Moulding shops that run presses of 50 to 150 t need to take the sprue out of the open mould in every cycle and drop it into a granulator beside the press. Done by hand, this ties an operator to each press; a sprue left behind damages the mould. They need a swing-arm sprue picker that stands on the fixed platen, reaches down into the mould, pulls the sprue off the fixed half and carries it out to either side, giving it a quarter turn on the way.

The shops set up and repair the machine themselves, with ordinary tools and parts from general suppliers. For a mould change the picker must move out of the crane's way without being unbolted from the platen, then return to its working place without being set again. The air carries oil mist and plastic dust. The arm must not fall when a supply fails, and the press may close only when the arm is clear.

| Need | Target or limit |
|---|---|
| Yearly volume | 300 |
| Platen interface | four M10 holes, 148 x 124 mm; foot within 200 x 180 mm |
| Vertical stroke | 550 mm |
| Jaw tips, lowered | at least 300 mm below the platen's top face |
| Jaw tips, raised | at least 180 mm above it |
| Sprue, from mounting centre along the press | 270 to 320 mm |
| Pull-off | at least 100 mm, 100 N |
| Sprue | up to 1.5 kg, 3 to 6.5 mm thick where held |
| Drop point | up to 800 mm to either side |
| Time in the mould | at most 3 s |
| Headroom above platen | 1,600 mm |
| Mass | at most 45 kg |
| Supplies | air at 0.5 MPa; 220 V, 45 W |
| Duty | 4 cycles a minute, 6,000 h a year |
| Standards | Euromap 67, IEC 60204-1 |

The designer's answer:

**What the mould asks of the arm**

The hardest moments are the stop of the loaded arm and the pull on the sprue. I plan for 1.0 m/s and a 24 mm damped stop. That is 1.0²/(2 x 0.024) = 21 m/s², so a 1.5 kg sprue needs 1.5 x (21 + 9.8) = 46 N of hold. The pull acts at the jaws, 914 mm below the frame when the arm is down, so every guide above them sees a long lever. At 1.4 million cycles a year, the shaft that carries the frame must be sized for fatigue.

**Air from stop to stop**

Each motion runs between two end positions, and those that depend on the mould are set by hand. Electric axes would place the arm anywhere, which nobody needs here. Raising 5.5 kg of arm, hand and sprue at 1.0 m/s takes 54 x 1.0 = 54 W before any acceleration, over the 45 W allowed. Air cylinders do it from the shop's own supply, and the electrical load is then valve coils, relays and a controller.

The arm has a 25 mm bore with a 10 mm rod: 0.5 x π/4 x (25² - 10²) = 206 N upward, against about 54 N for 5.5 kg of arm, hand and sprue. The kick has a 20 mm bore and an 8 mm rod, and pulls with 132 N.

**Tilting out, not turning out**

An arm that turns about a vertical post carries the sprue only as far sideways as it stands in front of the post, here 440 mm at most. I tilt the whole frame about a horizontal axis along the press instead. The 550 mm stroke then also reaches outward, to 914 mm at 90 degrees.

With the axis 582 mm above the platen, the jaw tips lie 209 mm above its top face when raised and 341 mm below it when lowered.

A telescopic arm would stand lower, but needs a second guide and a belt. The single-stage arm and its cable loop rise to 1,397 mm, within the headroom, so the simpler arm stays.

**The swing and its lever**

A 40 mm cylinder behind the pedestal drives a lever keyed to the swing shaft. Its pin is clamped in a curved slot of 336 mm radius about the cylinder's lower pivot. Moving the pin changes the angle, and the other half of the slot swings the arm to the other side.

The worst load is the arm fully out at 90 degrees: 1.5 kg at 0.91 m gives 13 N m, and about 4 kg of arm and hand at 0.43 m gives 17 N m. The cylinder's weaker stroke gives 527 N x 80 mm = 42 N m there. Swung in, the same setting gives only 19 N m, but the arm then hangs upright.

The C45 shaft runs in a 6007 in front, which locates it, and a 6005 behind, which slides under a wave spring. With the sprue at 320 mm, the arm stands 440 mm out after the pull. A shop may fit a new speed controller and set it too fast, so I size the 35 mm journal for a stop from 1.5 m/s. Stop and weights then bend it with about 160 N m, or 160,000/4,210 = 38 MPa. Buffer peaks and the notch raise this to an estimated 80 to 140 MPa, depending on the setting, against a fatigue limit near 220 MPa.

**A frame the arm can pass through**

Two 20 mm hardened rods, 168 mm apart, carry the carriage, and the arm runs between them. One central rail would lie in the arm's way or put the arm to one side. Each rod has two ball bushings at 78 mm pitch. A 132 N pull loads each with 132 x 914/(2 x 78) = 773 N, under a static rating of about 1,370 N.

The cross member with the kick cylinder, and the rear stop, are pinched on the rods. Sliding them sets the place and length of the 120 mm kick.

The arm is a 40 mm aluminium profile on a 15 mm rail with two blocks. The same pull puts about 2 kN on each block, well within its rating. Oil buffers take the ends of kick and arm, and steel collars end the travel 1 mm before the plungers bottom.

**Turning and holding the sprue**

A rack piston in an 18 mm bore turns an 18-tooth pinion by 90 degrees in 14.1 mm of travel, with about 1 N m. The bearings fit in a short housing, 25.4 mm apart, so a 132 N pull puts about 950 N on the lower one. Its static rating is about 1,270 N.

In the gripper, a 20 mm piston drives a wedge between rollers on the fingers' tails. Driving the jaws directly would need a much larger piston. With 116 N left after spring and seal, the 10 degree flanks give 116/(2 sin 10°) = 334 N on each roller, and about 230 N at each jaw before losses. I expect 180 N after losses, which holds 2 x 0.3 x 180 = 108 N by friction alone. Sawn teeth add bite. Against the 46 N at the arm's stop that is a factor of 2.3, where a friction grip should have 2. At 1.5 m/s the stop would ask 1.5 x (1.5²/(2 x 0.024) + 9.8) = 85 N, a factor of only 1.3, and a lost sprue flies off beside the press. The arm's two speed controllers are therefore set to 1.0 m/s before delivery and their needles sealed with lacquer, for 0.4 s more in the mould.

**When air or power fails**

Check valves on the ports lock arm and swing, and the gripper's valve shuts its air in. A spring also pushes a catch pin under the raised arm, with 5 mm of overlap and 2.5 mm of drop. The pin draws back at 45 N/236 mm² = 0.19 MPa, while the lifting side carries the loaded arm from 54/412 = 0.13 MPa. With its valve at rest, the arm is therefore held before it is released.

The permit to close the mould runs through a relay worked by the arm-up or the swung-out switch, independent of the controller.

**Making way for the crane**

The column turns 90 degrees on two blackened flanges once two M8 screws and an 8 mm pin are out. A ring under the spigot keeps it on meanwhile. The pin finds the working position again.

**Processes for 300 a year**

The 120 mm square tube, laser-cut plates and turned flanges of foot and pedestal are welded. The swing housing is sand-cast in A356, because its two cheeks, barrel and foot would waste much of a block. It has 1.5 degrees of draft and 4 mm of stock on its foot and end faces, and both bearing seats are bored from the front in one set-up.

Arm and side profiles are extruded in 6063, which gives the arm its T-slot and screw ports. The root and end plates, carriage and wrist housing are milled from 6061, which keeps the swinging mass down. The boxes are bent sheet. Cylinders, buffers, guides, bearings and valves are bought, in common sizes except for the arm cylinder's 555 mm stroke, so that the shop can replace them.

**Hoses and leads**

Tubes and wires run in a 28 mm conduit to the carriage. Those for wrist and gripper go on through a drag chain and down inside the arm. The kick's tubes hang in a free bow as their slack.

**Building and repairing it**

The welded column is pinned to its foot, then takes the swing head, lever and cylinder. The boxes and the regulator follow, then the rods, carriage, arm and kick drive; the side profiles and end plate close the frame. Wrist and gripper are built on the bench. One set screw releases the gripper, and the wrist hangs on four screws.

**Check against the brief**

- Foot: met, 175 x 160 mm on the given holes.
- Stroke: met, 550 mm.
- Jaw tips: met, 341 mm below and 209 mm above.
- Sprue position: met; the kick reaches back to 239 mm, and 320 mm needs 81 of the 160 mm it can be set forward.
- Pull-off: travel met, 120 mm. The cylinder gives 132 N, but the jaws' 108 N is only 1.08 times the need, not twice. The gripper needs a larger piston, unless the teeth's bite is worked out and tested to make up the rest.
- Sprue: thickness met, as the slim flanks grip below 7.5 mm; 46 N needed against 108 N, a factor of 2.3 by calculation; the loaded arm's speed and the jaws' hold are to be tested.
- Drop point: reach met, 914 mm; the swing under full load is to be tested.
- Time in the mould: 2 x 0.55 + 2 x 0.3 + 0.2 = 1.9 s of motion; valve delays and damping are to be tested.
- Headroom: met, 1,397 mm.
- Mass: estimated at 36 to 39 kg; to be weighed.
- Supplies: met; six coils at most take 15 W from a 45 W supply, which leaves 30 W for relays and controller.
- Duty: to be tested.
- Standards: to be tested; the press plug's pins must be checked against Euromap 67 before release.
- Failed supply: the catch holds the raised arm; lower down it rests on shut-in air, and how far it sinks is to be tested.
- Press closing: open; one stuck reed switch could still give the permit, so each position needs a second switch.
- Oil mist and dust: open; the guides have wipers, but the control box has 3 mm air slots. They must be closed, and its heat worked out.

These weak spots stay open. Sprues over 7.5 mm meet the wedge's blunt nose and are held with about a third of the force. That is 36 N, too little for the arm's stop even at 1.0 m/s, so the manual rules them out. With the arm level, a 1.5 kg sprue whose weight lies more than about 65 mm off the wrist's axis can turn it. The shops must be asked for their sprues' shapes; the rack may need a larger bore. After a stop, kick and wrist have no air. The bushings' 773 N is close to their dynamic rating, though only until the sprue comes free; their life must be worked out.

design.py (build123d, millimetres) builds the pieces and their assembly, and ends with product, the parts list, where each made piece names the folder of its shop programs. Its other words: bodies: what moves as one, the first standing still; joins: how the copies of a body hold; joints: a tree, each at 0 in the pose drawn; stops: copies that meet at the end of a range; loops: pins that close a linkage; couples: gears, screws, belts and cables; followers: pushed along until they touch; springs: their two ends; cables: drawn only; order: each copy with the way it comes from, and how far; show: about six seconds of the product at work; stands: false if it is held, hung or bolted down; mounted: what a wall, door or bench holds; edge: stands at a table's edge; yearly: how many are made in a year; spec: the ratings, loads, sizes and flows of such a product; drives: what moves each axis; tools: tool points with their payload; tolerances: datums, sizes and fits that matter, by piece. Part 1 of 5:

FILE: design.py
"""Swing-arm sprue picker, 550 mm stroke, all axes pneumatic."""

import math

from build123d import *


X, Y, Z = Vector(1, 0, 0), Vector(0, 1, 0), Vector(0, 0, 1)
SUB = Mode.SUBTRACT

# ---- Axes ----
AXIS_Z = 582  # swing axis above the platen
SWING = 51
ARM_Y = -340  # arm axis along the frame, where the carriage first touches its front buffer
SWIVEL_RANGE, SWING_RANGE, KICK_STROKE, ARM_STROKE, WRIST_RANGE = 90, 90, 120, 550, 90
FINGER_ANGLE, CATCH_STROKE = 16, 10

# ---- Foot, swivel, pedestal ----
FOOT_X, FOOT_Y, FOOT_T, FOOT_R = 175, 160, 15, 14
FOOT_BOLTS = [(x, y, FOOT_T) for x in (-74, 74) for y in (-62, 62)]  # for M10 into the platen
TUBE, TUBE_WALL, TUBE_R = 120, 3, 10
SWIVEL_Z, FLANGE_D, FLANGE_T = 117, 165, 13
SPIGOT_D, SPIGOT_H, FLANGE_BORE = 88, 9, 66
RETAINER_D, RETAINER_T, RETAINER_PCD, RETAINER_PLAY = 102, 4, 77, 0.3  # a ring under the spigot keeps the column on while the clamp screws are out
GROOVE_R, GROOVE_START, GROOVE_W, GROOVE_H, STOP_DOWEL_D, STOP_DOWEL_IN = 58, 45, 8.6, 6, 8, 7  # a dowel in this groove ends the swivel
CLAMP_R, CLAMP_L, LOCK_WASHER_T = 72, 25, 2
CLAMP_SPOTS = [(0, y, FLANGE_T) for y in (-CLAMP_R, CLAMP_R)]
INDEX_R, INDEX_ANGLE, INDEX_D = 74, 197, 8  # a lift-out pin takes the swivel's torque and finds the working position again
STUB_L = SWIVEL_Z - FLANGE_T - FOOT_T
PEDESTAL_Z, HEAD_Z, HEAD_T = SWIVEL_Z + FLANGE_T, 522, 10
PEDESTAL_L = HEAD_Z - HEAD_T - PEDESTAL_Z
PLATE_W, PLATE_H, PLATE_T, PLATE_Z = 98, 56, 1, 56  # name plate
PLATE_SPOTS = [(y, z) for y in (-44, 44) for z in (-23, 23)]
RIVET_NUT_D, RIVET_NUT_L = 6, 11  # flush M4 rivet nuts carry the boxes
WIRE_Y, WIRE_Z, WIRE_D = -11, 492, 25  # cable way through the pedestal

# ---- Swing head: x across, y along the shaft, z from the swing axis ----
HOUSING_FRONT, HOUSING_REAR, CHEEK_T, CHEEK_R, BARREL_R, BASE_T = -60, 76, 26, 50, 34, 12
HOUSING_FOOT = HEAD_Z - AXIS_Z
HOUSING_SPOTS = [(x, y) for x in (-46, 46) for y in (-20, 34)]
HOUSING_DOWELS = [(-46, 7), (46, 1)]
BEARING_D, BEARING_W, JOURNAL_D, SHAFT_D, CORE_D, SEAT_L = 62, 14, 35, 25, 56, 24  # the front bearing, a 6007, locates the shaft both ways
FLOATING_D, FLOATING_W, FLOATING_SPRING = 47, 12, 2.5  # the rear one, a 6005, slides in its seat under a wave spring
COVER_RIM, COVER_T, COVER_GAP = 12, 5, 0.1  # the front cover bears on the outer ring, not on the housing
BEARING_YS = (HOUSING_FRONT + 4, HOUSING_REAR - 7 - FLOATING_W)
SHAFT_FLANGE_D, SHAFT_FLANGE_T, WAIST_D, WAIST_R, JOURNAL_R = 54, 25, 42, 3, 1  # the frame is bolted to a flange that is one with the shaft
PILOT_D, PILOT_L, ROOT_PCD, ROOT_DOWEL_R, ROOT_SINK = 20, 8, 38, 21, 9
SPACER_D, FRONT_SPACER_D = 32, 41
KEY_Y, KEY_L, KEY_W, KEY_H, KEY_SEAT = 95.5, 18, 8, 7, 4  # key DIN 6885
HUB_Y, ROCKER_Y, ROCKER_T, HUB_D, HUB_SPIGOT, HUB_PCD = 85, 96, 10, 66, 38, 53
PIN_OFFSET, PIVOT_Z, CYLINDER_Y = 102, 160, 122  # the rocker's slot is an arc about the cylinder's pivot
PIVOT_DROP = AXIS_Z - PIVOT_Z
SLOT_R = math.hypot(PIN_OFFSET, PIVOT_DROP - PIN_OFFSET)
SLOT_ANGLE = math.degrees(math.asin(PIN_OFFSET / SLOT_R))
SLOT_W, ROCKER_BAND, ROCKER_STEM = 13.2, 40, 52
NECK, NECK_L, NECK_R = 12.7, 8, 1.5  # square neck of the swing pin, DIN 603 M12: the slot keeps it from turning
SWING_STOP_X, SWING_STOP_Z, SWING_STOP_T, SWING_STOP_BASE, STOP_SCREW_L = -104, -80, 20, 10, 50  # swung in, the rocker is pulled against a stop screw
SWING_STOP_SPOTS = [(x, HOUSING_FOOT + SWING_STOP_T / 2) for x in (-36, 36)]
EYE_W, BOSS_D, BOSS_TAIL_D, BOSS_TAIL_L = 16, 40, 22, TUBE - TUBE_WALL - 0.5
BOSS_L = CYLINDER_Y - EYE_W / 2 - 0.5 - TUBE / 2

# ---- Kick frame: x across the frame, y along the rods, z along the arm ----
ROD_D, ROD_X, ROD_L = 20, 84, 570
ROOT_REAR, ROOT_T = -95, 35
ROOT_FRONT = ROOT_REAR - ROOT_T
ROOT_PINCH = [(x, y) for x in (100.5, -100.5) for y in (7.5, ROOT_T - 7.5)]  # each rod goes right through the root plate, and two screws pinch it
END_FRONT, END_T, END_SOCKET = -680, 20, 5
END_REAR = END_FRONT + END_T
FRAME_H, SIDE_IN, SIDE_OUT, SIDE_SHOULDER, SIDE_WALL, SIDE_CAP_T = 50, 107, 134, 123, 2, 3
SIDE_L = ROOT_REAR - SIDE_CAP_T - END_REAR
SIDE_PORTS = [(SIDE_IN + 5.5, z) for z in (-19.5, 19.5)]
SIDE_SCREWS = [(ROOT_REAR - 18, z) for z in (-10, 10)]
NOTCH_W, NOTCH_FLOOR = 86, -15.5
CROSS_REAR, CROSS_T, CROSS_WEB, CROSS_X, CROSS_H, CROSS_PINCH = -480, 20, 12, 105.5, 40, 99.5
SLIT = 1.5
FRONT_BUFFER_X, REAR_BUFFER_Y, REAR_BUFFER_Z = 32, 66, -39
STOP_T, STOP_W, STOP_TOP, STOP_PINCH = 14, 36, 24, 17

# ---- Carriage and arm: the same directions, from the arm's axis ----
PROFILE, PROFILE_R, PROFILE_WALL, PROFILE_FOOT, PROFILE_TOP = 40, 4, 2.5, -140, 640
PROFILE_PORTS = [(x, y) for x in (-14, 14) for y in (-14, 14)]
RAIL_W, RAIL_H, RAIL_FOOT, RAIL_TOP, RAIL_PITCH, RAIL_SINK = 15, 12.5, -130, 585, 60, 5.3  # 15 mm profile rail
RAIL_ZS = [RAIL_FOOT + 22 + RAIL_PITCH * i for i in range(12)]
BLOCK_W, BLOCK_H, BLOCK_L, BLOCK_SEAL, BLOCK_PITCH, BLOCK_ZS = 34, 24, 40, 8.4, 26, (-54, 4)
BLOCK_SPOTS = [(x, z + dz) for z in BLOCK_ZS for x in (-BLOCK_PITCH / 2, BLOCK_PITCH / 2) for dz in (-BLOCK_PITCH / 2, BLOCK_PITCH / 2)]
SADDLE_T = 12
SADDLE_REAR = -PROFILE / 2 - BLOCK_H
SADDLE_FRONT = SADDLE_REAR - SADDLE_T
SADDLE_SPOTS = [(x, z) for x in (-42, 42) for z in (-14, 17)]
SADDLE_DOWELS = [(-48, 2), (48, 2)]
CARRIAGE_X, CARRIAGE_FRONT, CARRIAGE_REAR, BARREL_REAR, CARRIAGE_FOOT, CARRIAGE_TOP = 104, -62, 47, 62, -23, 27
BUSH_D, BUSH_L, BUSH_PITCH = 32, 42, 78  # two ball bushings LM20UU on each rod, with a sleeve between them
BUSH_SPOTS = [(x, y) for y in (CARRIAGE_FRONT + BUSH_PITCH, CARRIAGE_FRONT) for x in (ROD_X, -ROD_X)]
KEEPER_SPOTS = [(s * (ROD_X + d * 14), CARRIAGE_FRONT, d * 15) for s in (-1, 1) for d in (-1, 1)]
MAIN_X, MOUNT_TOP, MOUNT_T = -44, -64, 16
MOUNT_SPOTS = [(x, MOUNT_TOP - MOUNT_T / 2) for x in (-56, -32)]
UP_BUFFER_X, LUG_TOP, LUG_T, LUG_OUT = 45, -70, 16, 60
LUG_SPOTS = [(x, LUG_TOP - LUG_T / 2) for x in (30, 44)]
CATCH_Z, CATCH_PLATE_T, CATCH_BODY, CATCH_L, CATCH_TIP, CATCH_SPRING = -146.5, 8, 36, 50, 5, 45
CATCH_PLATE_SPOTS = [(y, LUG_TOP - LUG_T / 2) for y in (-12, 12)]
CATCH_SPOTS = [(-12, CATCH_Z - 12), (12, CATCH_Z + 12)]
HOLDER_Y, HOLDER_T, HOLDER_EAR = 14, 20, 10
HOLDER_SPOTS = [(x, HOLDER_Y + HOLDER_T / 2) for x in (34, 58)]
DOWN_BUFFER_Y = 35
TROUGH_X, TROUGH_W, TROUGH_T, TROUGH_FOOT, TROUGH_GATE, TROUGH_TOP = 136, 36, 2, 29, 52, 265
BRACKET_Y, BRACKET_T, BRACKET_H, BRACKET_TOP = -7, 10, 14, 92
TROUGH_SPOTS, WEB_SPOTS = [(x, BRACKET_Y) for x in (42, 60)], [(BRACKET_Y, z) for z in (38, 84)]
CHAIN_D, CHAIN_FIXED, CHAIN_SPOTS = 26, 142, [(y, 10) for y in (-5, 5)]
CONDUIT_D, CLIP_X, CLIP_Z = 28, 120, 60
ARM_FOOT_T, STRIKER_TOP, STRIKER_LEDGE, STRIKER_OUT, ARM_CAP_T, CAP_LUG_X = 12, -122, -139, 58, 6, -7
RAMP_H, RAMP_ANGLE = 14, 25  # the rising striker pushes the catch aside
COLLAR_H, COLLAR_OUT, COLLAR_BACK, COLLAR_SCREWS = 28, 30, 41.5, (7, 21)
T_SLOT_W, T_SLOT_MOUTH, T_SLOT_FLOOR, SLOT_NUT_T = 14, 7, 10, 6  # in the profile's rear face
COLLAR_Z = PROFILE_TOP - COLLAR_H
TIE_ZS = (275, 376, 466)
KICK_BUFFER, ARM_BUFFER = dict(stroke=20, thread=92), dict(stroke=25, thread=85)  # M14 x 1.5
BUFFER_CAP, BUFFER_SPARE, STOP_COLLAR_L = 10, 1, 20  # a steel collar on each buffer ends the travel before its plunger bottoms
BUFFER_NOSE = -BUFFER_CAP - BUFFER_SPARE
KICK_AHEAD, ARM_DAMPED = (size["stroke"] - BUFFER_SPARE for size in (KICK_BUFFER, ARM_BUFFER))
KICK_BACK = KICK_STROKE - KICK_AHEAD
KICK_STOP_Y = ARM_Y + KICK_BACK + REAR_BUFFER_Y + STOP_T

# ---- Wrist ----
WRIST_TOP = PROFILE_FOOT - ARM_FOOT_T
WRIST_X, WRIST_FRONT, WRIST_REAR, WRIST_DECK, WRIST_FOOT, WRIST_GAP = 38, -29, 20, -176.5, -211, 51
WRIST_SPOTS = [(x, y) for x in (-31.5, 31.5) for y in (-22, 13)]
MODULE, TEETH, BORE_D, RACK_Y, RACK_Z, RACK_L = 1, 18, 18, -14, -194.5, 58  # rack piston and pinion
PITCH_R = MODULE * TEETH / 2
RACK_TRAVEL = PITCH_R * math.radians(WRIST_RANGE)
RACK_FLAT, RACK_GAPS, BACKLASH = 19.3, 7, 0.1
SEAL_GLAND, WEAR_GLAND, SEAL_W, WEAR_W = 1.7, 1.55, 2.6, 2.5  # piston grooves for a 2 mm O-ring and for a guide ring to ISO 10766
PISTON_GAP = 0.15  # the pistons ride on their guide rings, and no steel touches a bore
FACE_SEAL_W, FACE_SEAL_H = 1.8, 1.15  # recess round a bore's mouth for a 1.5 mm O-ring
END_CAP_W, END_CAP_T, END_CAP_SPIGOT = 28, 4, 1.9
END_CAP_SPOTS = [(x, y) for x in (-10, 10) for y in (-10, 10)]
UPPER_BEARING_D, LOWER_BEARING_D, WRIST_BEARING_W, WRIST_SPRING = 24, 22, 6, 1.6  # a 6901 that slides under a wave spring, which holds the hand down at the arm's stops, and a 6900
UPPER_BEARING_Z, LOWER_BEARING_Z = WRIST_DECK - WRIST_SPRING - WRIST_BEARING_W, WRIST_FOOT + 1.5
WRIST_COVER_T, WRIST_COVER_SPOTS = 2, [(x, 0) for x in (-15.5, 15.5)]

# ---- Gripper ----
ADAPTER_TOP, GRIP_TOP, GRIP_W, CHEEK_TOP, GRIP_FOOT, JAW_CHEEK_T = WRIST_FOOT - 1, -236, 26, -289, -303, 4
ADAPTER_X, ADAPTER_Y, SPIGOT_L, DUCT_X = 34, 28, 3, -6.5
GRIP_SPOTS = [(x, y) for x in (-10, 10) for y in (-10, 10)]
KIT_SPOTS = [(side * x, z) for x, z in ((14, -218.5), (5.5, -229.5)) for side in (-1, 1)]  # four screws in the adapter's front take a suction cup's bracket
SET_SCREW_Z, SHAFT_END, SHAFT_FLAT = -219.5, -226, 4
GRIP_BORE, GRIP_STROKE, GRIP_PORT_Z, PISTON_TOP, PISTON_H, SPRING_SEAT = 20, 20, -231.5, -243, 9, -287.5
STEM_D, STEM_BUSH_D, STEM_BUSH_L, SPRING_POCKET_D = 14, 16, 6, 18.5
NOSE_ANGLE, WEDGE_ANGLE = 35, 10  # the wedge's blunt nose brings the jaws to within 7.5 mm, and its slim flanks grip
PIVOT_X, PIVOT_W, FINGER_L, FINGER_T, FINGER_HUB = 5.5, -332, 41, 10, 5.35
JAW_GROOVE_YS, JAW_GROOVE_W, JAW_TOOTH_H, JAW_SAW_D = (-2.2, 2.2), 2, 0.6, 20  # grooves along the jaws cut their ribs into teeth that bite both ways
ROLLER_D, ROLLER_W, ROLLER_AT = 7, 4, (-1.7, 22)  # from the pivot, open
CHEEK_SPOTS = [(x, -296) for x in (-10, 10)]
CHEEK_PINS = [(x, -305.5) for x in (-13.5, 13.5)]
POST_SPOTS = [(x, -322) for x in (-15.5, 15.5)]
TONGUE = GRIP_W - 2 * JAW_CHEEK_T
PIVOT_PIN_L, ROLLER_PIN_L = 24, 16  # the cheeks keep the roller pins from walking out
JAW_SPRING_Z, JAW_SPRING_L = -9, 15
SENSOR_SPOT, SENSOR_TRAVEL = (-10, -278), 6
PISTON_SPRING = dict(wire=1.2, outer=17.5, active_coils=7.5, free_length=66, fitted_length=PISTON_TOP - PISTON_H - SPRING_SEAT)
JAW_SPRING = dict(wire=0.45, outer=4.4, active_coils=9, free_length=17.5, fitted_length=JAW_SPRING_L)

# ---- Boxes ----
CHASSIS_T, LID_T = 1.5, 1.2
BOX_X, BOX_Y, BOX_Z, BOX_R, BOX_FOOT = 52, 86, 320, 5, 214  # control box
BOX_SPOTS = [(y, 281) for y in (-28, 28)]
SUPPLY_Z, SUPPLY_SPOTS = 48, [(y, 87) for y in (-31, 31)]
BOX_COVER_SPOTS = [(42.5, y) for y in (-16, 16)]
BOARD_W, BOARD_L, BOARD_T, BOARD_Z, STANDOFF_H = 80, 124, 1.6, 192, 8
BOARD_SPOTS = [(x, y) for x in (-35, 35) for y in (-57, 57)]
BUTTON_AT, INLET_AT, PRESS_SOCKET_AT = (-3, 262), (20.5, 14), (20, -26)
BUTTON_D, BUTTON_THREAD, CONTACTS_W, CONTACTS_DEEP = 16, 9, 30, 28  # a 16 mm emergency stop with a 29 mm head; its contact block stands in front of the board's end
PRESS_SOCKET_D, PENDANT_SOCKET_D = 24, 20
EARTH_SPOTS, COVER_EARTH_AT = [(-32, 31), (32, 31), (-34, 56)], (36, BOX_Y / 2, 104)  # a stud for each conductor, to IEC 60204-1: mains, supply, cover
TOOTHED_T, EARTH_LUG_T, EARTH_LUG_L, EARTH_WIRE_Z = 0.9, 0.8, 14, 2.2
VALVE_X, VALVE_Z, VALVE_FOOT, VALVE_REAR, PILLAR_L = 115, 214, 320, 40, 85  # valve box
VALVE_BOX_SPOTS = [(-62, 25), (-76, 172), (-24, 172)]
PILLAR_SPOTS = [(-11, 55), (-40, 200)]
MANIFOLD_AT, MANIFOLD_T, VALVE_PITCH = (-63, 100), 20, 19
MANIFOLD_SPOTS = [(x, z) for x in (-38, 38) for z in (-20, 20)]
CONDUIT_AT, SUPPLY_TUBE_AT, SWING_TUBES_AT = (-55, 186), (-27, -66), [(-90, -74), (-103, -68)]
PENDANT_AT = (-84, -40)  # in the floor: the pendant's lead hangs clear of the rocker, whichever side the arm swings to
SWING_WIRES_AT, FLOOR_HOLE, CAP_HOLE, CAP_HOLE_X = (-13, -44), 11, 15, 7
FLOOR_SPOTS = [SUPPLY_TUBE_AT, *SWING_TUBES_AT, SWING_WIRES_AT]
REGULATOR_AT, REGULATOR_SPOTS = (-84, 16, 228), [(y, 32) for y in (-24, 24)]

PITCH = {3: 0.5, 4: 0.7, 5: 0.8, 6: 1, 8: 1.25, 10: 1.5, 12: 1.75}
CLEARANCE = {3: 3.4, 4: 4.5, 5: 5.5, 6: 6.6, 8: 9, 10: 11}
COUNTERBORE = {3: 6, 4: 8, 5: 9.5, 6: 11, 8: 14.5}
CAP_HEAD = {3: (5.5, 2.5), 4: (7, 3), 5: (8.5, 4), 6: (10, 5), 8: (13, 6), 10: (16, 8), 12: (18, 10)}
BUTTON_HEAD = {3: (5.7, 1.65, 2), 4: (7.6, 2.2, 2.5), 5: (9.5, 2.75, 3)}
G18, G18_PITCH, G14, G14_PITCH = 9.7, 0.907, 13.2, 1.337  # air ports G1/8 and G1/4


# ---- Worked-out places ----
def turned_by(point, degrees):
    c, s = math.cos(math.radians(degrees)), math.sin(math.radians(degrees))
    return point[0] * c - point[1] * s, point[0] * s + point[1] * c


def circle_of(diameter, count, start):
    return [turned_by((diameter / 2, 0), start + 360 / count * i) for i in range(count)]


def at_x(x, spots):
    return [(x, y, z) for y, z in spots]


def at_y(y, spots):
    return [(x, y, z) for x, z in spots]


def at_z(z, spots):
    return [(x, y, z) for x, y in spots]


def moved_by(spots, a, b):
    return [(p + a, q + b) for p, q in spots]


def seat(spot, out, across=None):
    """A place whose z points out of the face, and whose x points across."""
    return Plane(origin=spot, z_dir=out, x_dir=across or (Y if abs(out.X) > 0.9 else X)).location


def seats(spots, out, across=None):
    return [seat(spot, out, across) for spot in spots]


ROOT_SPOTS = circle_of(ROOT_PCD, 6, 0)
COVER_SPOTS = {d: circle_of(d + COVER_RIM, 4, 45) for d in (BEARING_D, FLOATING_D)}  # by bearing
INDEX_AT, STOP_DOWEL_AT = turned_by((INDEX_R, 0), INDEX_ANGLE), turned_by((GROOVE_R, 0), GROOVE_START)
RIVET_NUTS = {1: moved_by(BOX_SPOTS + SUPPLY_SPOTS, WIRE_Y, BOX_FOOT), -1: moved_by(VALVE_BOX_SPOTS, VALVE_REAR, VALVE_FOOT) + moved_by(REGULATOR_SPOTS, *REGULATOR_AT[1:])}  # by side
HEAD = Pos(0, 0, AXIS_Z)
FRAME = HEAD * Rot(0, -SWING, 0)
ARM = FRAME * Pos(0, ARM_Y, 0)
BOX = Pos(TUBE / 2, WIRE_Y, BOX_FOOT)
BOARD = BOX * seat((STANDOFF_H, 0, BOARD_Z), X)
EARTH_SEATS = [BOX * seat(at, X, toward) for at, toward in zip(at_x(CHASSIS_T, EARTH_SPOTS), (Y, -Y, Z))] + [BOX * seat(COVER_EARTH_AT, -Y, -Z) * Pos(0, 0, LID_T)]
VALVE_BOX = Pos(-TUBE / 2, VALVE_REAR, VALVE_FOOT)
MANIFOLD = VALVE_BOX * Pos(MANIFOLD_AT[0], -CHASSIS_T, MANIFOLD_AT[1])
REGULATOR = Pos(*REGULATOR_AT)

PIN_X, PIN_RISE = turned_by((PIN_OFFSET, -PIN_OFFSET), SWING)
SWING_SPAN = math.hypot(PIN_X, PIVOT_DROP + PIN_RISE)
SWING_STROKE = SWING_SPAN - SLOT_R
CYLINDER = Pos(0, CYLINDER_Y, PIVOT_Z) * Rot(0, math.degrees(math.atan2(PIN_X, PIVOT_DROP + PIN_RISE)), 0)
# How far the pin is set along its slot for the full swing of 90 degrees.
FULL_SWING_SETTING = SLOT_ANGLE - 45 - math.degrees(math.asin(((SWING_SPAN - 1) ** 2 - 2 * PIVOT_DROP**2 - SLOT_R**2) / (2 * PIVOT_DROP * SLOT_R * math.sqrt(2))))


def apex_under(roller, angle):
    """Where two flanks at this angle meet, if the rollers lie on them."""
    return PIVOT_W + roller[1] + ROLLER_D / 2 / math.sin(math.radians(angle)) - (PIVOT_X + roller[0]) / math.tan(math.radians(angle))


WEDGE_APEX = {NOSE_ANGLE: apex_under(ROLLER_AT, NOSE_ANGLE), WEDGE_ANGLE: apex_under(turned_by(ROLLER_AT, -FINGER_ANGLE), WEDGE_ANGLE) + GRIP_STROKE}  # by angle
RAMP_W = RAMP_H * math.tan(math.radians(RAMP_ANGLE))
FINGERS = [ARM * Rot(0, 0, turn) * Pos(PIVOT_X, 0, PIVOT_W) for turn in (0, 180)]
RACK = ARM * Pos(RACK_TRAVEL / 2, RACK_Y, RACK_Z)

# Air cylinders: bore, barrel, cap, nose diameter and length, rod, body length, piston length, stroke.
SWING_CYLINDER = dict(bore=40, barrel=42, cap=44, nose=(28, 18), rod=16, length=208, piston=30, stroke=125)  # the stop screw leaves it 0.8 to go
KICK_CYLINDER = dict(bore=20, barrel=25, cap=29, nose=(22, 21), rod=8, length=222, piston=30, stroke=125)
MAIN_CYLINDER = dict(bore=25, barrel=29, cap=33, nose=(22, 24), rod=10, length=620, piston=32, stroke=ARM_STROKE + 5)
SWING_EYE, ROD_END_L, PORT_IN = 24, 50, 9
SWING_BARREL = CYLINDER * seat((0, 0, SWING_EYE + SWING_CYLINDER["length"]), Z, -X)
KICK_BARREL = FRAME * seat((0, CROSS_REAR - CROSS_WEB, 0), Y, Z)
MAIN_BARREL = ARM * seat((MAIN_X, 0, MOUNT_TOP), -Z, -Y)
# Floating joints between the piston rods and what they push: thread, stud, body, spanner flats, length; the rod goes 10 in.
KICK_JOINT, MAIN_JOINT, JOINT_IN = dict(d=8, stud=10, body=18, flats=13, length=28), dict(d=10, stud=11, body=24, flats=17, length=30), 10


def ports(barrel, size, branches):
    """The seats of a cylinder's two fittings, front and rear, each turned toward its tube."""
    return [barrel * seat((size["cap"] / 2 - 1, 0, z), X, way) for z, way in zip((-PORT_IN, PORT_IN - size["length"]), branches)]


SWING_PORTS = ports(SWING_BARREL, SWING_CYLINDER, (-Z, Z))
KICK_PORTS = ports(KICK_BARREL, KICK_CYLINDER, (-Y, Z))
MAIN_PORTS = ports(MAIN_BARREL, MAIN_CYLINDER, (Y, Z))
WRIST_PORTS = [ARM * seat((s * (WRIST_X + END_CAP_T), RACK_Y, RACK_Z), X * s, Y) for s in (1, -1)]
GRIP_PORT = ARM * seat((-ADAPTER_X / 2, 0, GRIP_PORT_Z), -X, -Z)
CATCH = ARM * Pos(LUG_OUT + CATCH_PLATE_T, 0, CATCH_Z)
CATCH_PORT = CATCH * seat((10, 0, CATCH_BODY / 2), Z, -Y)
VALVES = [MANIFOLD * Pos(VALVE_PITCH * i, -MANIFOLD_T, 0) for i in range(-2, 3)]  # swing, wrist, arm, kick, grip
COILS = (2, 1, 1, 1, 2)
# A buffer's place is the face of its stop collar.
KICK_BUFFERS = [ARM * seat((FRONT_BUFFER_X, SADDLE_FRONT - KICK_AHEAD, 0), Y), ARM * seat((ROD_X, REAR_BUFFER_Y, REAR_BUFFER_Z), Y)]
ARM_BUFFERS = [ARM * seat((UP_BUFFER_X, 0, STRIKER_TOP), -Z), ARM * seat((0, DOWN_BUFFER_Y, COLLAR_Z - ARM_STROKE), Z)]
CHAIN_ENDS = [ARM * Pos(TROUGH_X - TROUGH_T, 0, CHAIN_FIXED) * Rot(0, 0, 180), ARM * Pos(CAP_LUG_X, 0, PROFILE_TOP + ARM_CAP_T)]
SWING_SWITCHES = [SWING_BARREL * Pos(0, 0, z) * Rot(0, 0, -60) for z in (-42, -42 - SWING_STROKE)]
ARM_SWITCH = ARM * Pos(MAIN_X, 0, MOUNT_TOP + MAIN_CYLINDER["length"] - 40) * Rot(0, 0, 90)
CLIP = ARM * Pos(CLIP_X, TROUGH_W / 2, CLIP_Z)
SIDES = [FRAME * Rot(0, turn, 0) for turn in (0, 180)]
COVERS = [HEAD * seat((0, HOUSING_FRONT - COVER_GAP, 0), -Y), HEAD * seat((0, HOUSING_REAR, 0), Y)]
END_CAPS = [ARM * seat((s * WRIST_X, RACK_Y, RACK_Z), X * s) for s in (1, -1)]


# ---- Features that many pieces share ----
HOLES = []  # hole table of the piece that is being built


def across_y(y):
    """The plane at y, drawn in x and z; it extrudes toward -y."""
    return Plane.XZ.offset(-y)


def block(x0, x1, y0, y1, z0, z1, mode=Mode.ADD):
    with Locations((x0, y0, z0)):
        Box(x1 - x0, y1 - y0, z1 - z0, align=Align.MIN, mode=mode)


def stud(spot, out, d, length, mode=Mode.ADD):
    with Locations(seat(spot, out)):
        Cylinder(d / 2, length, align=(Align.CENTER, Align.CENTER, Align.MIN), mode=mode)


def hexagon(flats, z0, z1, mode=Mode.ADD):
    with BuildSketch(Plane.XY.offset(z0)) as section:
        RegularPolygon(flats / 2, 6, major_radius=False)
    extrude(section.sketch, z1 - z0, dir=Z, mode=mode)


def revolved(profile, mode=Mode.ADD):
    """Turns (radius, z) points about z; a third number rounds that corner."""
    with BuildSketch(Plane.XZ) as section:
        Polygon(*[p[:2] for p in profile], align=None)
        for r, z, radius in [p for p in profile if len(p) > 2]:
            fillet(corners(section, [(r, z)]), radius)
    revolve(section.sketch, Axis.Z, mode=mode)


def stepped(*steps):
    """The profile of a solid of (diameter, from z, to z) steps, listed upward."""
    return [(0, steps[0][1]), *[(d / 2, z) for d, z0, z1 in steps for z in (z0, z1)], (0, steps[-1][2])]


def corners(sketch, spots):
    return [v for v in sketch.vertices() if any(math.hypot(v.X - x, v.Y - y) < 0.01 for x, y in spots)]


def rounded_outline(points):
    """A face through (x, y, corner radius) points."""
    with BuildSketch() as outline:
        Polygon(*[p[:2] for p in points], align=None)
        for radius in sorted({p[2] for p in points if p[2]}):
            fillet(corners(outline, [p[:2] for p in points if p[2] == radius]), radius)
    return outline.sketch


def two_round_ends(a, ra, b, rb):
    """Two circles and the tangents between them."""
    way, lean = math.degrees(math.atan2(b[1] - a[1], b[0] - a[0])), math.degrees(math.acos((ra - rb) / math.dist(a, b)))
    touch = lambda centre, r, side: tuple(c + d for c, d in zip(centre, turned_by((r, 0), way + side * lean)))
    with BuildSketch() as outline:
        with BuildLine():
            Line(touch(a, ra, -1), touch(b, rb, -1))
            ThreePointArc(touch(b, rb, -1), touch(b, rb, 0), touch(b, rb, 1))
            Line(touch(b, rb, 1), touch(a, ra, 1))
            ThreePointArc(touch(a, ra, 1), touch(a, -ra, 0), touch(a, ra, -1))
        make_face()
    return outline.sketch


def drill(spots, out, d, depth, kind="drill", **more):
    """Holes from the face that looks toward out. kind: drill, flat (flat floor), ream or tap."""
    with Locations(*seats(spots, out)):
        Cylinder(d / 2, depth, align=(Align.CENTER, Align.CENTER, Align.MAX), mode=SUB)
    HOLES.extend(dict(at=Vector(spot), out=out, d=d, depth=depth, kind=kind, **more) for spot in spots)


def tap(spots, out, d, depth, pitch=None, through=False):
    """Threads at their major diameter; a blind one's core hole goes 2.5 pitches further."""
    pitch = pitch or PITCH[d]
    drill(spots, out, d, depth, "tap", pitch=pitch, through=through)
    if not through:
        with Locations(*seats(spots, out)):
            Cylinder((d - pitch) / 2, depth + 2.5 * pitch, align=(Align.CENTER, Align.CENTER, Align.MAX), mode=SUB)


def counterbore(spots, out, screw, depth, sink):
    drill(spots, out, CLEARANCE[screw], depth)
    drill(spots, out, COUNTERBORE[screw], sink, "flat")


def lead_in(spots, out, d, size=0.5):
    """A chamfer at the mouth of a seat."""
    with Locations(*seats(spots, out)):
        Cone(d / 2, d / 2 + size, size, align=(Align.CENTER, Align.CENTER, Align.MAX), mode=SUB)
    HOLES.extend(dict(at=Vector(spot), out=out, d=d, depth=size, kind="chamfer") for spot in spots)


def fitted(spots, out, d, depth, chamfer=0.5):
    """Reamed or bored H7, with a lead-in."""
    drill(spots, out, d, depth, "ream")
    lead_in(spots, out, d, chamfer)


def sealed_mouth(spots, out, d):
    """A cylinder bore's mouth: the recess for its cover's O-ring, and a lead-in for the piston's."""
    drill(spots, out, d + 2 * FACE_SEAL_W, FACE_SEAL_H, "flat")
    lead_in([Vector(spot) - out * FACE_SEAL_H for spot in spots], out, d)


def flange(corner, out, up, span, height, t, r):
    """A bend and its leg on a sheet. corner: where the two outer faces would meet, at the middle of the span."""
    with BuildSketch(Plane(origin=corner, x_dir=out, z_dir=out.cross(up))) as section:
        with BuildLine():
            CenterArc((-r - t, r + t), r + t, -90, 90)
            Polyline((0, r + t), (0, height), (-t, height), (-t, r + t))
            CenterArc((-r - t, r + t), r, -90, 90)
            Line((-r - t, t), (-r - t, 0))
        make_face()
    extrude(section.sketch, span / 2, both=True)


# ---- Foot, swivel, pedestal ----
def make_foot_plate():
    with BuildPart() as foot:
        with BuildSketch():
            RectangleRounded(FOOT_X, FOOT_Y, FOOT_R)
            RectangleRounded(104, 104, 10, mode=SUB)
        extrude(amount=FOOT_T)
        drill(FOOT_BOLTS, Z, CLEARANCE[10], FOOT_T)
    return foot.part


def tube_section():
    with BuildSketch() as section:
        RectangleRounded(TUBE, TUBE, TUBE_R)
        RectangleRounded(TUBE - 2 * TUBE_WALL, TUBE - 2 * TUBE_WALL, TUBE_R - TUBE_WALL, mode=SUB)
    return section.sketch


def make_stub():
    with BuildPart() as stub:
        extrude(tube_section(), STUB_L)
        tap(at_x(TUBE / 2, moved_by(PLATE_SPOTS, 0, PLATE_Z - FOOT_T)), X, 3, TUBE_WALL, through=True)
    return stub.part


def make_name_plate():
    with BuildPart() as plate:
        with BuildSketch():
            RectangleRounded(PLATE_W, PLATE_H, 2)
        extrude(amount=PLATE_T)
        drill(at_z(PLATE_T, PLATE_SPOTS), Z, CLEARANCE[3], PLATE_T)
    return plate.part


def flange_rim(bore):
    r = FLANGE_D / 2
    return [(r - 0.8, 0), (r, 0.8), (r, FLANGE_T - 0.8), (r - 0.8, FLANGE_T), (bore / 2 + 1, FLANGE_T), (bore / 2, FLANGE_T - 1)]


RECESS_R, RECESS_H = RETAINER_D / 2 + 1, FLANGE_T - SPIGOT_H + RETAINER_PLAY
LOWER_FLANGE = [(SPIGOT_D / 2, RECESS_H + 0.5), (SPIGOT_D / 2 + 0.5, RECESS_H), (RECESS_R, RECESS_H), (RECESS_R, 0), *flange_rim(SPIGOT_D)]
UPPER_FLANGE = [(FLANGE_BORE / 2, -SPIGOT_H), (SPIGOT_D / 2 - 1.05, -SPIGOT_H), (SPIGOT_D / 2 - 0.05, 1 - SPIGOT_H), (SPIGOT_D / 2 - 0.05, 0), *flange_rim(FLANGE_BORE)]


def make_lower_flange():
    """One pair of threads for the working position, and one for the frame turned aside."""
    with BuildPart() as lower:
        revolved(LOWER_FLANGE)
        with BuildSketch(Plane.XY.offset(FLANGE_T)):
            SlotArc(Edge.make_circle(GROOVE_R, start_angle=GROOVE_START, end_angle=GROOVE_START + SWIVEL_RANGE), GROOVE_W)
        extrude(amount=GROOVE_H, dir=-Z, mode=SUB)
        tap(at_z(FLANGE_T, circle_of(2 * CLAMP_R, 4, 0)), Z, 8, FLANGE_T, through=True)
        drill([(*INDEX_AT, FLANGE_T)], Z, INDEX_D, FLANGE_T, "ream")
    return lower.part


def make_upper_flange():
    with BuildPart() as upper:
        revolved(UPPER_FLANGE)
        drill(CLAMP_SPOTS, Z, CLEARANCE[8], FLANGE_T)
        drill([(*INDEX_AT, FLANGE_T)], Z, INDEX_D, FLANGE_T, "ream")
        drill([(*STOP_DOWEL_AT, 0)], -Z, STOP_DOWEL_D, STOP_DOWEL_IN + 0.5, "ream")
        tap(at_z(-SPIGOT_H, circle_of(RETAINER_PCD, 4, 0)), -Z, 5, 10)
    return upper.part


def make_retaining_ring():
    with BuildPart() as retainer:
        with BuildSketch():
            Circle(RETAINER_D / 2)
            Circle(FLANGE_BORE / 2 - 3, mode=SUB)
        extrude(amount=RETAINER_T)
        drill(at_z(RETAINER_T, circle_of(RETAINER_PCD, 4, 0)), Z, CLEARANCE[5], RETAINER_T)
    return retainer.part


INDEX_SHANK, INDEX_L = INDEX_D / 2 - 0.03, 2 * FLANGE_T - 1
INDEX_PIN = [(0, -INDEX_L), (INDEX_SHANK - 1, -INDEX_L), (INDEX_SHANK, 2 - INDEX_L), (INDEX_SHANK, 0), (6, 0), (6, 23), (5, 24), (0, 24)]


def make_index_pin():
    return turned_piece(INDEX_PIN)


def make_pedestal():
    half = TUBE / 2
    with BuildPart() as pedestal:
        extrude(tube_section(), PEDESTAL_L)
        for side, spots in RIVET_NUTS.items():
            drill(at_x(side * half, moved_by(spots, 0, -PEDESTAL_Z)), X * side, RIVET_NUT_D, TUBE_WALL)
            drill([(side * half, WIRE_Y, WIRE_Z - PEDESTAL_Z)], X * side, WIRE_D, TUBE_WALL)
        drill([(0, half, PIVOT_Z - PEDESTAL_Z)], Y, BOSS_TAIL_D + 0.5, TUBE_WALL)
    return pedestal.part


def make_head_plate():
    with BuildPart() as plate:
        with BuildSketch():
            RectangleRounded(TUBE, TUBE, TUBE_R)
            Circle(32, mode=SUB)
        extrude(amount=HEAD_T)
        tap(at_z(HEAD_T, HOUSING_SPOTS), Z, 8, HEAD_T, through=True)
        drill(at_z(HEAD_T, HOUSING_DOWELS), Z, 5, 8, "ream")
    return plate.part


PIVOT_BOSS = [(0, -BOSS_TAIL_L), (BOSS_TAIL_D / 2 - 1, -BOSS_TAIL_L), (BOSS_TAIL_D / 2, 1 - BOSS_TAIL_L), (BOSS_TAIL_D / 2, 0), (BOSS_D / 2, 0), (BOSS_D / 2, 22), (12, 36),
              (12, BOSS_L - 1), (11, BOSS_L), (0, BOSS_L)]


def make_pivot_boss():
    """Its tail crosses the pedestal and is welded inside the front wall too, so that the cylinder bends neither wall."""
    with BuildPart() as boss:
        revolved(PIVOT_BOSS)
        tap([(0, 0, BOSS_L)], Z, 10, 19)
        drill([(0, BOSS_D / 2, CLAMP_R - TUBE / 2)], Y, 14, BOSS_D)  # lets the rear clamp screw and its key through
    return boss.part


# ---- Swing head ----
DRAFT, CAST_STOCK, CORED_SEAT, SPOT_FACE = 1.5, 4, FLOATING_D - 6, 3.5  # the draft runs from the parting at x = 0
LEAN = math.tan(math.radians(DRAFT))


def drafted(y0, y1, z0, z1, half):
    """A slab across x that narrows from the parting to both sides."""
    for side in (1, -1):
        with BuildSketch(Plane.YZ) as root:
            with Locations(((y0 + y1) / 2, (z0 + z1) / 2)):
                Rectangle(y1 - y0, z1 - z0)
        with BuildSketch(Plane.YZ.offset(side * half)) as tip:
            with Locations(((y0 + y1) / 2, (z0 + z1) / 2)):
                Rectangle(y1 - y0 - 2 * LEAN * half, z1 - z0 - 2 * LEAN * half)
        loft([root.sketch, tip.sketch], ruled=True)


def housing_casting(stock):
    """The casting without its core, with stock on the foot and the two cover faces."""
    half = TUBE / 2
    with BuildPart() as cheek_outline:
        with BuildSketch(across_y(HOUSING_REAR + 20)):
            Circle(CHEEK_R)
            Polygon((-half, HOUSING_FOOT - 20), (half, HOUSING_FOOT - 20), (half, 2), (0, 2 + LEAN * half), (-half, 2), align=None)
        extrude(amount=HOUSING_REAR - HOUSING_FRONT + 40)
    with BuildPart() as casting:
        drafted(HOUSING_FRONT - stock, HOUSING_FRONT + CHEEK_T, HOUSING_FOOT - stock, 2 * CHEEK_R, half)
        drafted(HOUSING_REAR - CHEEK_T, HOUSING_REAR + stock, HOUSING_FOOT - stock, 2 * CHEEK_R, half)
        drafted(HOUSING_FRONT - stock, HOUSING_REAR + stock, HOUSING_FOOT - stock, HOUSING_FOOT + BASE_T + SPOT_FACE, half)
        add(cheek_outline.part, mode=Mode.INTERSECT)
        stud((0, HOUSING_FRONT + 10, 0), Y, 2 * BARREL_R, HOUSING_REAR - HOUSING_FRONT - 20)
        inside = lambda e: HOUSING_FRONT + CHEEK_T - 2 < e.center().Y < HOUSING_REAR - CHEEK_T + 2 and e.bounding_box().size.Y < 2 and e.length > 20
        at_barrel = lambda e: abs(math.hypot((e @ 0.5).X, (e @ 0.5).Z) - BARREL_R) < 0.01
        at_base = lambda e: abs((e @ 0.5).Z - HOUSING_FOOT - BASE_T - SPOT_FACE) < 1.5
        fillet([e for e in casting.edges() if inside(e) and (at_barrel(e) or at_base(e))], 4)
    return casting.part


def housing_core(start, length, seat_d):
    """Wider between the two bearing seats."""
    a, b, r = HOUSING_FRONT + SEAT_L - start, HOUSING_REAR - SEAT_L - start, seat_d / 2
    with BuildPart() as core:
        section = rounded_outline([(0, 0, 0), (r, 0, 0), (r, a, 0), (CORE_D / 2, a + 8, 10), (CORE_D / 2, b - 8, 10), (r, b, 0), (r, length, 0), (0, length, 0)])
        revolve(Pos(0, start) * section, Axis.Y)
    return core.part


def make_swing_housing():
    length = HOUSING_REAR - HOUSING_FRONT
    casting, core = housing_casting(CAST_STOCK), housing_core(HOUSING_FRONT, length, CORED_SEAT)
    with BuildPart() as housing:
        add(casting)
        block(-TUBE, TUBE, HOUSING_FRONT, HOUSING_REAR, HOUSING_FOOT, TUBE, Mode.INTERSECT)
        add(core, mode=SUB)
        drill([(0, HOUSING_FRONT, 0)], -Y, FLOATING_D, length, "ream")
        drill([(0, HOUSING_FRONT, 0)], -Y, BEARING_D, BEARING_YS[0] + BEARING_W - HOUSING_FRONT, "ream")
        for y, out, d in ((HOUSING_FRONT, -Y, BEARING_D), (HOUSING_REAR, Y, FLOATING_D)):
            lead_in([(0, y, 0)], out, d, 1)
            tap(at_y(y, COVER_SPOTS[d]), out, 5, 10)
        tap(at_y(HOUSING_REAR, SWING_STOP_SPOTS), Y, 8, 17)
        drill(at_z(HOUSING_FOOT, HOUSING_SPOTS), -Z, CLEARANCE[8], BASE_T + SPOT_FACE)
        drill(at_z(HOUSING_FOOT + BASE_T + SPOT_FACE, HOUSING_SPOTS), Z, 16, SPOT_FACE, "flat")
        drill(at_z(HOUSING_FOOT, HOUSING_DOWELS), -Z, 5.1, 9.5)
    return housing.part


def cover_profile(seat_d, shaft_d, spigot, land):
    """The spigot's land bears on the outer ring alone, or on its spring."""
    r, rim, bore = seat_d / 2 - 0.03, seat_d / 2 + COVER_RIM, shaft_d / 2 + 0.5
    return [(seat_d / 2 - land, -spigot), (r - 0.5, -spigot), (r, 0.5 - spigot), (r, 0), (rim, 0), (rim, COVER_T - 1), (rim - 1, COVER_T),
            (bore, COVER_T), (bore, -1), (seat_d / 2 - land, -1)]


BEARING_COVER = cover_profile(BEARING_D, WAIST_D, BEARING_YS[0] - HOUSING_FRONT + COVER_GAP, 3)
REAR_COVER = cover_profile(FLOATING_D, SPACER_D, HOUSING_REAR - BEARING_YS[1] - FLOATING_W - FLOATING_SPRING, 4.5)


def drilled_cover(profile, seat_d):
    with BuildPart() as cover:
        revolved(profile)
        drill(at_z(COVER_T, COVER_SPOTS[seat_d]), Z, CLEARANCE[5], COVER_T)
    return cover.part


def make_bearing_cover():
    return drilled_cover(BEARING_COVER, BEARING_D)


def make_rear_cover():
    return drilled_cover(REAR_COVER, FLOATING_D)


SHAFT_NOSE, SHAFT_WAIST, SHAFT_THREAD = ROOT_REAR - PILOT_L, ROOT_REAR + SHAFT_FLANGE_T, (ROCKER_Y + ROCKER_T + 2.5, ROCKER_Y + ROCKER_T + 17)
SEAT_R, SLIP_R, PILOT_R, JOURNAL_END = SHAFT_D / 2, SHAFT_D / 2 - 0.01, PILOT_D / 2 - 0.02, BEARING_YS[0] + BEARING_W
SHAFT_TAPER = (JOURNAL_END + 6, BEARING_YS[1] - 21)  # the shaft thins as the bending falls toward the rear bearing
SWING_SHAFT = [(0, SHAFT_NOSE), (PILOT_R - 1, SHAFT_NOSE), (PILOT_R, SHAFT_NOSE + 1), (PILOT_R, ROOT_REAR), (SHAFT_FLANGE_D / 2 - 0.5, ROOT_REAR), (SHAFT_FLANGE_D / 2, ROOT_REAR + 0.5),
               (SHAFT_FLANGE_D / 2, SHAFT_WAIST - 0.5), (SHAFT_FLANGE_D / 2 - 0.5, SHAFT_WAIST), (WAIST_D / 2, SHAFT_WAIST, WAIST_R), (WAIST_D / 2, BEARING_YS[0]),
               (JOURNAL_D / 2, BEARING_YS[0], JOURNAL_R), (JOURNAL_D / 2, JOURNAL_END), (JOURNAL_D / 2 - 0.05, JOURNAL_END + 1), (JOURNAL_D / 2 - 0.05, SHAFT_TAPER[0]), (SLIP_R, SHAFT_TAPER[1]),
               (SLIP_R, SHAFT_THREAD[0] - 4), (SLIP_R - 1, SHAFT_THREAD[0] - 3), (8.9, SHAFT_THREAD[0] - 3), (8.9, SHAFT_THREAD[0]), (10, SHAFT_THREAD[0]),
               (10, SHAFT_THREAD[1] - 1), (9, SHAFT_THREAD[1]), (0, SHAFT_THREAD[1])]


def make_swing_shaft():
    """The keyway and the flange's dowel lie toward +x."""
    with BuildPart() as shaft:
        revolved(SWING_SHAFT)
        with BuildSketch(Plane.YZ.offset(SEAT_R - KEY_SEAT)):
            with Locations((0, KEY_Y)):
                SlotOverall(KEY_L, KEY_W, rotation=90)
        extrude(amount=KEY_H, mode=SUB)
        tap([(z, x, ROOT_REAR) for x, z in ROOT_SPOTS], -Z, 8, 17)
        drill([(ROOT_DOWEL_R, 0, ROOT_REAR)], -Z, 5, 9, "ream")
    return shaft.part


def sleeve_profile(bore, outside, length, edge=0.4):
    a, b = bore / 2, outside / 2
    return [(a, 0), (b - edge, 0), (b, edge), (b, length - edge), (b - edge, length), (a, length)]


SPACER_L, SPACER_STEP = BEARING_YS[1] - JOURNAL_END, 12
BEARING_SPACER = [(JOURNAL_D / 2 + 0.1, 0), (FRONT_SPACER_D / 2 - 0.4, 0), (FRONT_SPACER_D / 2, 0.4), (FRONT_SPACER_D / 2, SPACER_L - 7), (SPACER_D / 2, SPACER_L - 3),
                  (SPACER_D / 2, SPACER_L - 0.4), (SPACER_D / 2 - 0.4, SPACER_L), (SEAT_R + 0.1, SPACER_L), (SEAT_R + 0.1, SPACER_L - 7), (JOURNAL_D / 2 + 0.1, SPACER_L - SPACER_STEP)]
HUB_SPACER = sleeve_profile(SHAFT_D + 0.2, SPACER_D, HUB_Y - BEARING_YS[1] - FLOATING_W)
PIN_SPACER = sleeve_profile(12.2, 26, CYLINDER_Y - EYE_W / 2 - ROCKER_Y - ROCKER_T)


def turned_piece(profile):
    with BuildPart() as piece:
        revolved(profile)
    return piece.part


def make_bearing_spacer():
    return turned_piece(BEARING_SPACER)


def make_hub_spacer():
    return turned_piece(HUB_SPACER)


def make_pin_spacer():
    return turned_piece(PIN_SPACER)


KEYWAY_TO = SEAT_R + 3.3
HUB_T, HUB_L = ROCKER_Y - HUB_Y, ROCKER_Y + ROCKER_T - HUB_Y

ROCKER_HUB = [(SEAT_R, 0.5), (SEAT_R + 0.5, 0), (HUB_D / 2 - 0.5, 0), (HUB_D / 2, 0.5), (HUB_D / 2, HUB_T), (HUB_SPIGOT / 2 - 0.02, HUB_T), (HUB_SPIGOT / 2 - 0.02, HUB_L - 0.5),
              (HUB_SPIGOT / 2 - 0.52, HUB_L), (SEAT_R, HUB_L)]


def make_rocker_hub():
    with BuildPart() as hub:
        revolved(ROCKER_HUB)
        block(0, KEYWAY_TO, -KEY_W / 2, KEY_W / 2, 0, HUB_L, SUB)
        tap(at_z(HUB_T, circle_of(HUB_PCD, 6, 30)), Z, 6, HUB_T, through=True)
    return hub.part


def make_rocker():
    """The pin is clamped anywhere along the slot: that sets the swing's angle and its side. Each wing has a flat for the stop screw."""
    stem = two_round_ends((0, 0), HUB_D / 2, (0, SLOT_R - PIVOT_DROP), ROCKER_STEM) & Rectangle(3 * ROCKER_STEM, 2 * (PIVOT_DROP - SLOT_R + 10))
    arc = lambda angle: Pos(0, -PIVOT_DROP) * Edge.make_circle(SLOT_R, start_angle=90 - angle, end_angle=90 + angle)
    corner = NECK / 2 - NECK_R
    for_the_neck = math.degrees((corner - math.sqrt((SLOT_W / 2 - NECK_R) ** 2 - corner**2) + 0.2) / SLOT_R)
    with BuildPart() as rocker:
        with BuildSketch(across_y(ROCKER_T)) as outline:
            SlotArc(arc(SLOT_ANGLE), ROCKER_BAND)
            add(stem)
            fillet([v for v in outline.vertices() if HUB_D / 2 < abs(v.X) < ROCKER_STEM + 1 and v.Y < -20], 30)
            with Locations((0, SWING_STOP_Z)):
                RectangleRounded(2 * (8 - SWING_STOP_X), 12, 3, align=(Align.CENTER, Align.MAX))
            SlotArc(arc(SLOT_ANGLE + for_the_neck), SLOT_W, mode=SUB)
        extrude(amount=ROCKER_T, dir=-Y)
        drill([(0, 0, 0)], -Y, HUB_SPIGOT + 0.25, ROCKER_T)
        drill(at_y(0, circle_of(HUB_PCD, 6, 0)), -Y, CLEARANCE[6], ROCKER_T)
    return rocker.part


STOP_SCREW_AT = (SWING_STOP_X, ROCKER_Y + ROCKER_T / 2)


def make_swing_stop():
    """Screwed on the housing's rear face; it is turned over for a swing to the other side."""
    (x, y), face, back = STOP_SCREW_AT, HOUSING_REAR, HOUSING_REAR + SWING_STOP_BASE
    outline = [(48, face, 2), (48, back, 2), (-TUBE / 2, back, 20), (x + 10, y + 11, 6), (x - 11, y + 11, 6), (x - 11, y - 10, 6), (x + 10, face, 20)]
    with BuildPart() as stop:
        extrude(Plane.XY.offset(HOUSING_FOOT) * rounded_outline(outline), SWING_STOP_T, dir=Z)
        drill(at_y(back, SWING_STOP_SPOTS), Y, CLEARANCE[8], SWING_STOP_BASE)
        tap([(x, y, HOUSING_FOOT + SWING_STOP_T)], Z, 10, SWING_STOP_T, through=True)
    return stop.part


# ---- Kick frame ----
def make_root_plate():
    """Centred on the shaft's pilot and clocked by a dowel; six screws draw it against the flange."""
    h, lobe, deep = FRAME_H / 2, 45, 36
    half = [(lobe, -deep, 3), (lobe, -h, 7), (SIDE_IN, -h, 0), (SIDE_IN, h, 0), (lobe, h, 7), (lobe, deep, 3)]
    with BuildPart() as plate:
        extrude(across_y(ROOT_T) * rounded_outline(half + [(-x, -z, r) for x, z, r in half]), ROOT_T, dir=-Y)
        fitted([(0, ROOT_T, 0)], Y, PILOT_D, PILOT_L + 1)
        drill([(0, ROOT_T, ROOT_DOWEL_R)], Y, 5.1, 9)
        counterbore(at_y(0, ROOT_SPOTS), -Y, 8, ROOT_T, ROOT_SINK)
        fitted([(x, 0, 0) for x in (-ROD_X, ROD_X)], -Y, ROD_D, ROOT_T)
        for side in (1, -1):
            block(*sorted((side * ROD_X, side * SIDE_IN)), 0, ROOT_T, -SLIT / 2, SLIT / 2, SUB)
            tap(at_x(side * SIDE_IN, moved_by(SIDE_SCREWS, -ROOT_FRONT, 0)), X * side, 5, 9)
        drill(at_z(h, ROOT_PINCH), Z, CLEARANCE[6], h)
        tap(at_z(-h, ROOT_PINCH), -Z, 6, h, through=True)
    return plate.part


GUIDE_ROD = [(0, 0), (ROD_D / 2 - 1.01, 0), (ROD_D / 2 - 0.01, 1), (ROD_D / 2 - 0.01, ROD_L - 1), (ROD_D / 2 - 1.01, ROD_L), (0, ROD_L)]  # 20 g6 for LM20UU


def make_guide_rod():
    with BuildPart() as rod:
        revolved(GUIDE_ROD)
        tap([(0, 0, ROD_L)], Z, 8, 22)
    return rod.part


def side_outline(inner, wall=0):
    """The side profile's outer shape from x = inner: flat above and below, crowned outside."""
    h, crown = FRAME_H / 2, SIDE_OUT - SIDE_SHOULDER
    radius = (h * h + crown * crown) / (2 * crown)
    with BuildSketch() as outline:
        with Locations((SIDE_OUT - radius, 0)):
            Circle(radius - wall)
        with Locations((inner, 0)):
            Rectangle(SIDE_OUT - radius - inner if inner < SIDE_OUT - radius else 1, FRAME_H - 2 * wall, align=(Align.MIN, Align.CENTER))
            Rectangle(2 * SIDE_OUT, FRAME_H - 2 * wall, align=(Align.MIN, Align.CENTER), mode=Mode.INTERSECT)
        fillet([v for v in outline.vertices() if v.X > SIDE_IN + 6 and abs(v.Y) > 1], 10 - wall)
    return outline.sketch


def side_section():
    with BuildSketch() as section:
        add(side_outline(SIDE_IN))
        fillet(corners(section, [(SIDE_IN, z) for z in (-FRAME_H / 2, FRAME_H / 2)]), 1)
        add(side_outline(SIDE_IN + 3, SIDE_WALL), mode=SUB)
        with Locations(*SIDE_PORTS):  # screw ports
            Circle(4.2)
            Circle(1.65, mode=SUB)
    return section.sketch


def make_side_profile():
    with BuildPart() as side:
        extrude(across_y(0) * side_section(), SIDE_L, dir=Y)
        drill(at_y(0, SIDE_PORTS), -Y, 4.1, 11)
        tap(at_y(SIDE_L, SIDE_PORTS), Y, 4, 9)
        screws = moved_by(SIDE_SCREWS, -END_REAR, 0)
        drill(at_x(SIDE_OUT, screws), X, 9.5, 8, "flat")
        drill(at_x(SIDE_IN, screws), -X, CLEARANCE[5], 3)
    return side.part


def make_side_cap():
    with BuildPart() as cap:
        extrude(across_y(0) * side_outline(SIDE_IN), SIDE_CAP_T, dir=Y)
        drill(at_y(SIDE_CAP_T, SIDE_PORTS), Y, CLEARANCE[4], SIDE_CAP_T)
    return cap.part


def make_end_plate():
    rods, h, w = [(x, 0) for x in (-ROD_X, ROD_X)], FRAME_H / 2, NOTCH_W / 2
    half = side_outline(0)
    with BuildPart() as plate:
        with BuildSketch(across_y(0)) as outline:
            add(half)
            add(half, rotation=180)
            with Locations((0, NOTCH_FLOOR)):
                Rectangle(NOTCH_W, FRAME_H, align=(Align.CENTER, Align.MIN), mode=SUB)
            fillet(corners(outline, [(x, z) for x in (-w, w) for z in (NOTCH_FLOOR, h)]), 9)
        extrude(amount=END_T, dir=Y)
        fitted(at_y(END_T, rods), Y, ROD_D, END_SOCKET)
        counterbore(at_y(0, rods), -Y, 8, END_T - END_SOCKET, 8.5)
        drill(at_y(END_T, [(s * x, z) for s in (-1, 1) for x, z in SIDE_PORTS]), Y, 4, 9, "ream")
    return plate.part


def make_cross_member():
    """Carries the kick cylinder and the front buffer; it is pinched on both rods where the stroke is to begin."""
    step = 58
    with BuildPart() as member:
        with BuildSketch(across_y(0)):
            RectangleRounded(2 * CROSS_X, CROSS_H, 2)
        extrude(amount=CROSS_T)
        block(-step, step, -CROSS_T, -CROSS_WEB, -CROSS_H, CROSS_H, SUB)
        fitted([(x, 0, 0) for x in (-ROD_X, ROD_X)], Y, ROD_D, CROSS_T)
        drill([(0, 0, 0)], Y, 22.2, CROSS_WEB)
        tap([(FRONT_BUFFER_X, 0, 0)], Y, 14, CROSS_WEB, 1.5, through=True)
        drill([(-FRONT_BUFFER_X, 0, 0)], Y, 12, CROSS_WEB)
        block(ROD_X, CROSS_X, -CROSS_T, 0, -SLIT / 2, SLIT / 2, SUB)
        block(-CROSS_X, -ROD_X, -CROSS_T, 0, -SLIT / 2, SLIT / 2, SUB)
        pinch = [(x, -CROSS_T / 2) for x in (-CROSS_PINCH, CROSS_PINCH)]
        drill(at_z(CROSS_H / 2, pinch), Z, CLEARANCE[5], CROSS_H / 2)
        tap(at_z(CROSS_H / 2, pinch), Z, 5, CROSS_H / 2 + 12)
    return member.part


def make_kick_stop():
    """Pinched on the upper rod; the rear buffer lands on its tail."""
    w, top = STOP_W / 2, STOP_TOP
    with BuildPart() as stop:
        extrude(across_y(0) * rounded_outline([(-w, REAR_BUFFER_Z - 9, 10), (w, REAR_BUFFER_Z - 9, 10), (w, top, 2), (-w, top, 2)]), STOP_T, dir=-Y)
        fitted([(0, 0, 0)], Y, ROD_D, STOP_T)
        block(-SLIT / 2, SLIT / 2, -STOP_T, 0, 0, top, SUB)
        drill([(-w, -STOP_T / 2, STOP_PINCH)], -X, CLEARANCE[5], w)
        tap([(-w, -STOP_T / 2, STOP_PINCH)], -X, 5, STOP_W, through=True)
    return stop.part


# ---- Carriage ----
def make_carriage():
    x, barrel, front, rear, mouth = CARRIAGE_X, 62, CARRIAGE_FRONT, CARRIAGE_REAR, 24
    plan = [(-x, front, 2), (-barrel, front, 2), (-barrel, SADDLE_REAR, 6.5), (-mouth, SADDLE_REAR, 2), (-mouth, -24, 2), (-64, -24, 6.5), (-64, 23, 6.5), (mouth, 23, 6.5),
            (mouth, SADDLE_REAR, 2), (barrel, SADDLE_REAR, 6.5), (barrel, front, 2), (x, front, 2), (x, BARREL_REAR, 6), (barrel, BARREL_REAR, 2), (barrel, rear, 6.5),
            (-barrel, rear, 6.5), (-barrel, BARREL_REAR, 2), (-x, BARREL_REAR, 6)]
    with BuildPart() as carriage:
        extrude(Plane.XY.offset(CARRIAGE_FOOT) * rounded_outline(plan), CARRIAGE_TOP - CARRIAGE_FOOT, dir=Z)
        rods = [(side * ROD_X, front, 0) for side in (1, -1)]
        fitted(rods, -Y, BUSH_D, BUSH_PITCH + BUSH_L)
        drill(rods, -Y, ROD_D + 4, BARREL_REAR - front)
        tap(KEEPER_SPOTS, -Y, 4, 9)
        tap(at_y(SADDLE_REAR, SADDLE_SPOTS), -Y, 6, 13)
        drill(at_y(SADDLE_REAR, SADDLE_DOWELS), -Y, 5, 9, "ream")
        tap(at_z(CARRIAGE_TOP, TROUGH_SPOTS), Z, 5, 13)
        drill([(0, DOWN_BUFFER_Y, CARRIAGE_FOOT)], -Z, 15, 28, "flat")
        tap([(0, DOWN_BUFFER_Y, CARRIAGE_TOP)], Z, 14, CARRIAGE_TOP - CARRIAGE_FOOT - 28, 1.5, through=True)
        tap(at_z(CARRIAGE_FOOT, HOLDER_SPOTS), -Z, 6, 13)
    return carriage.part
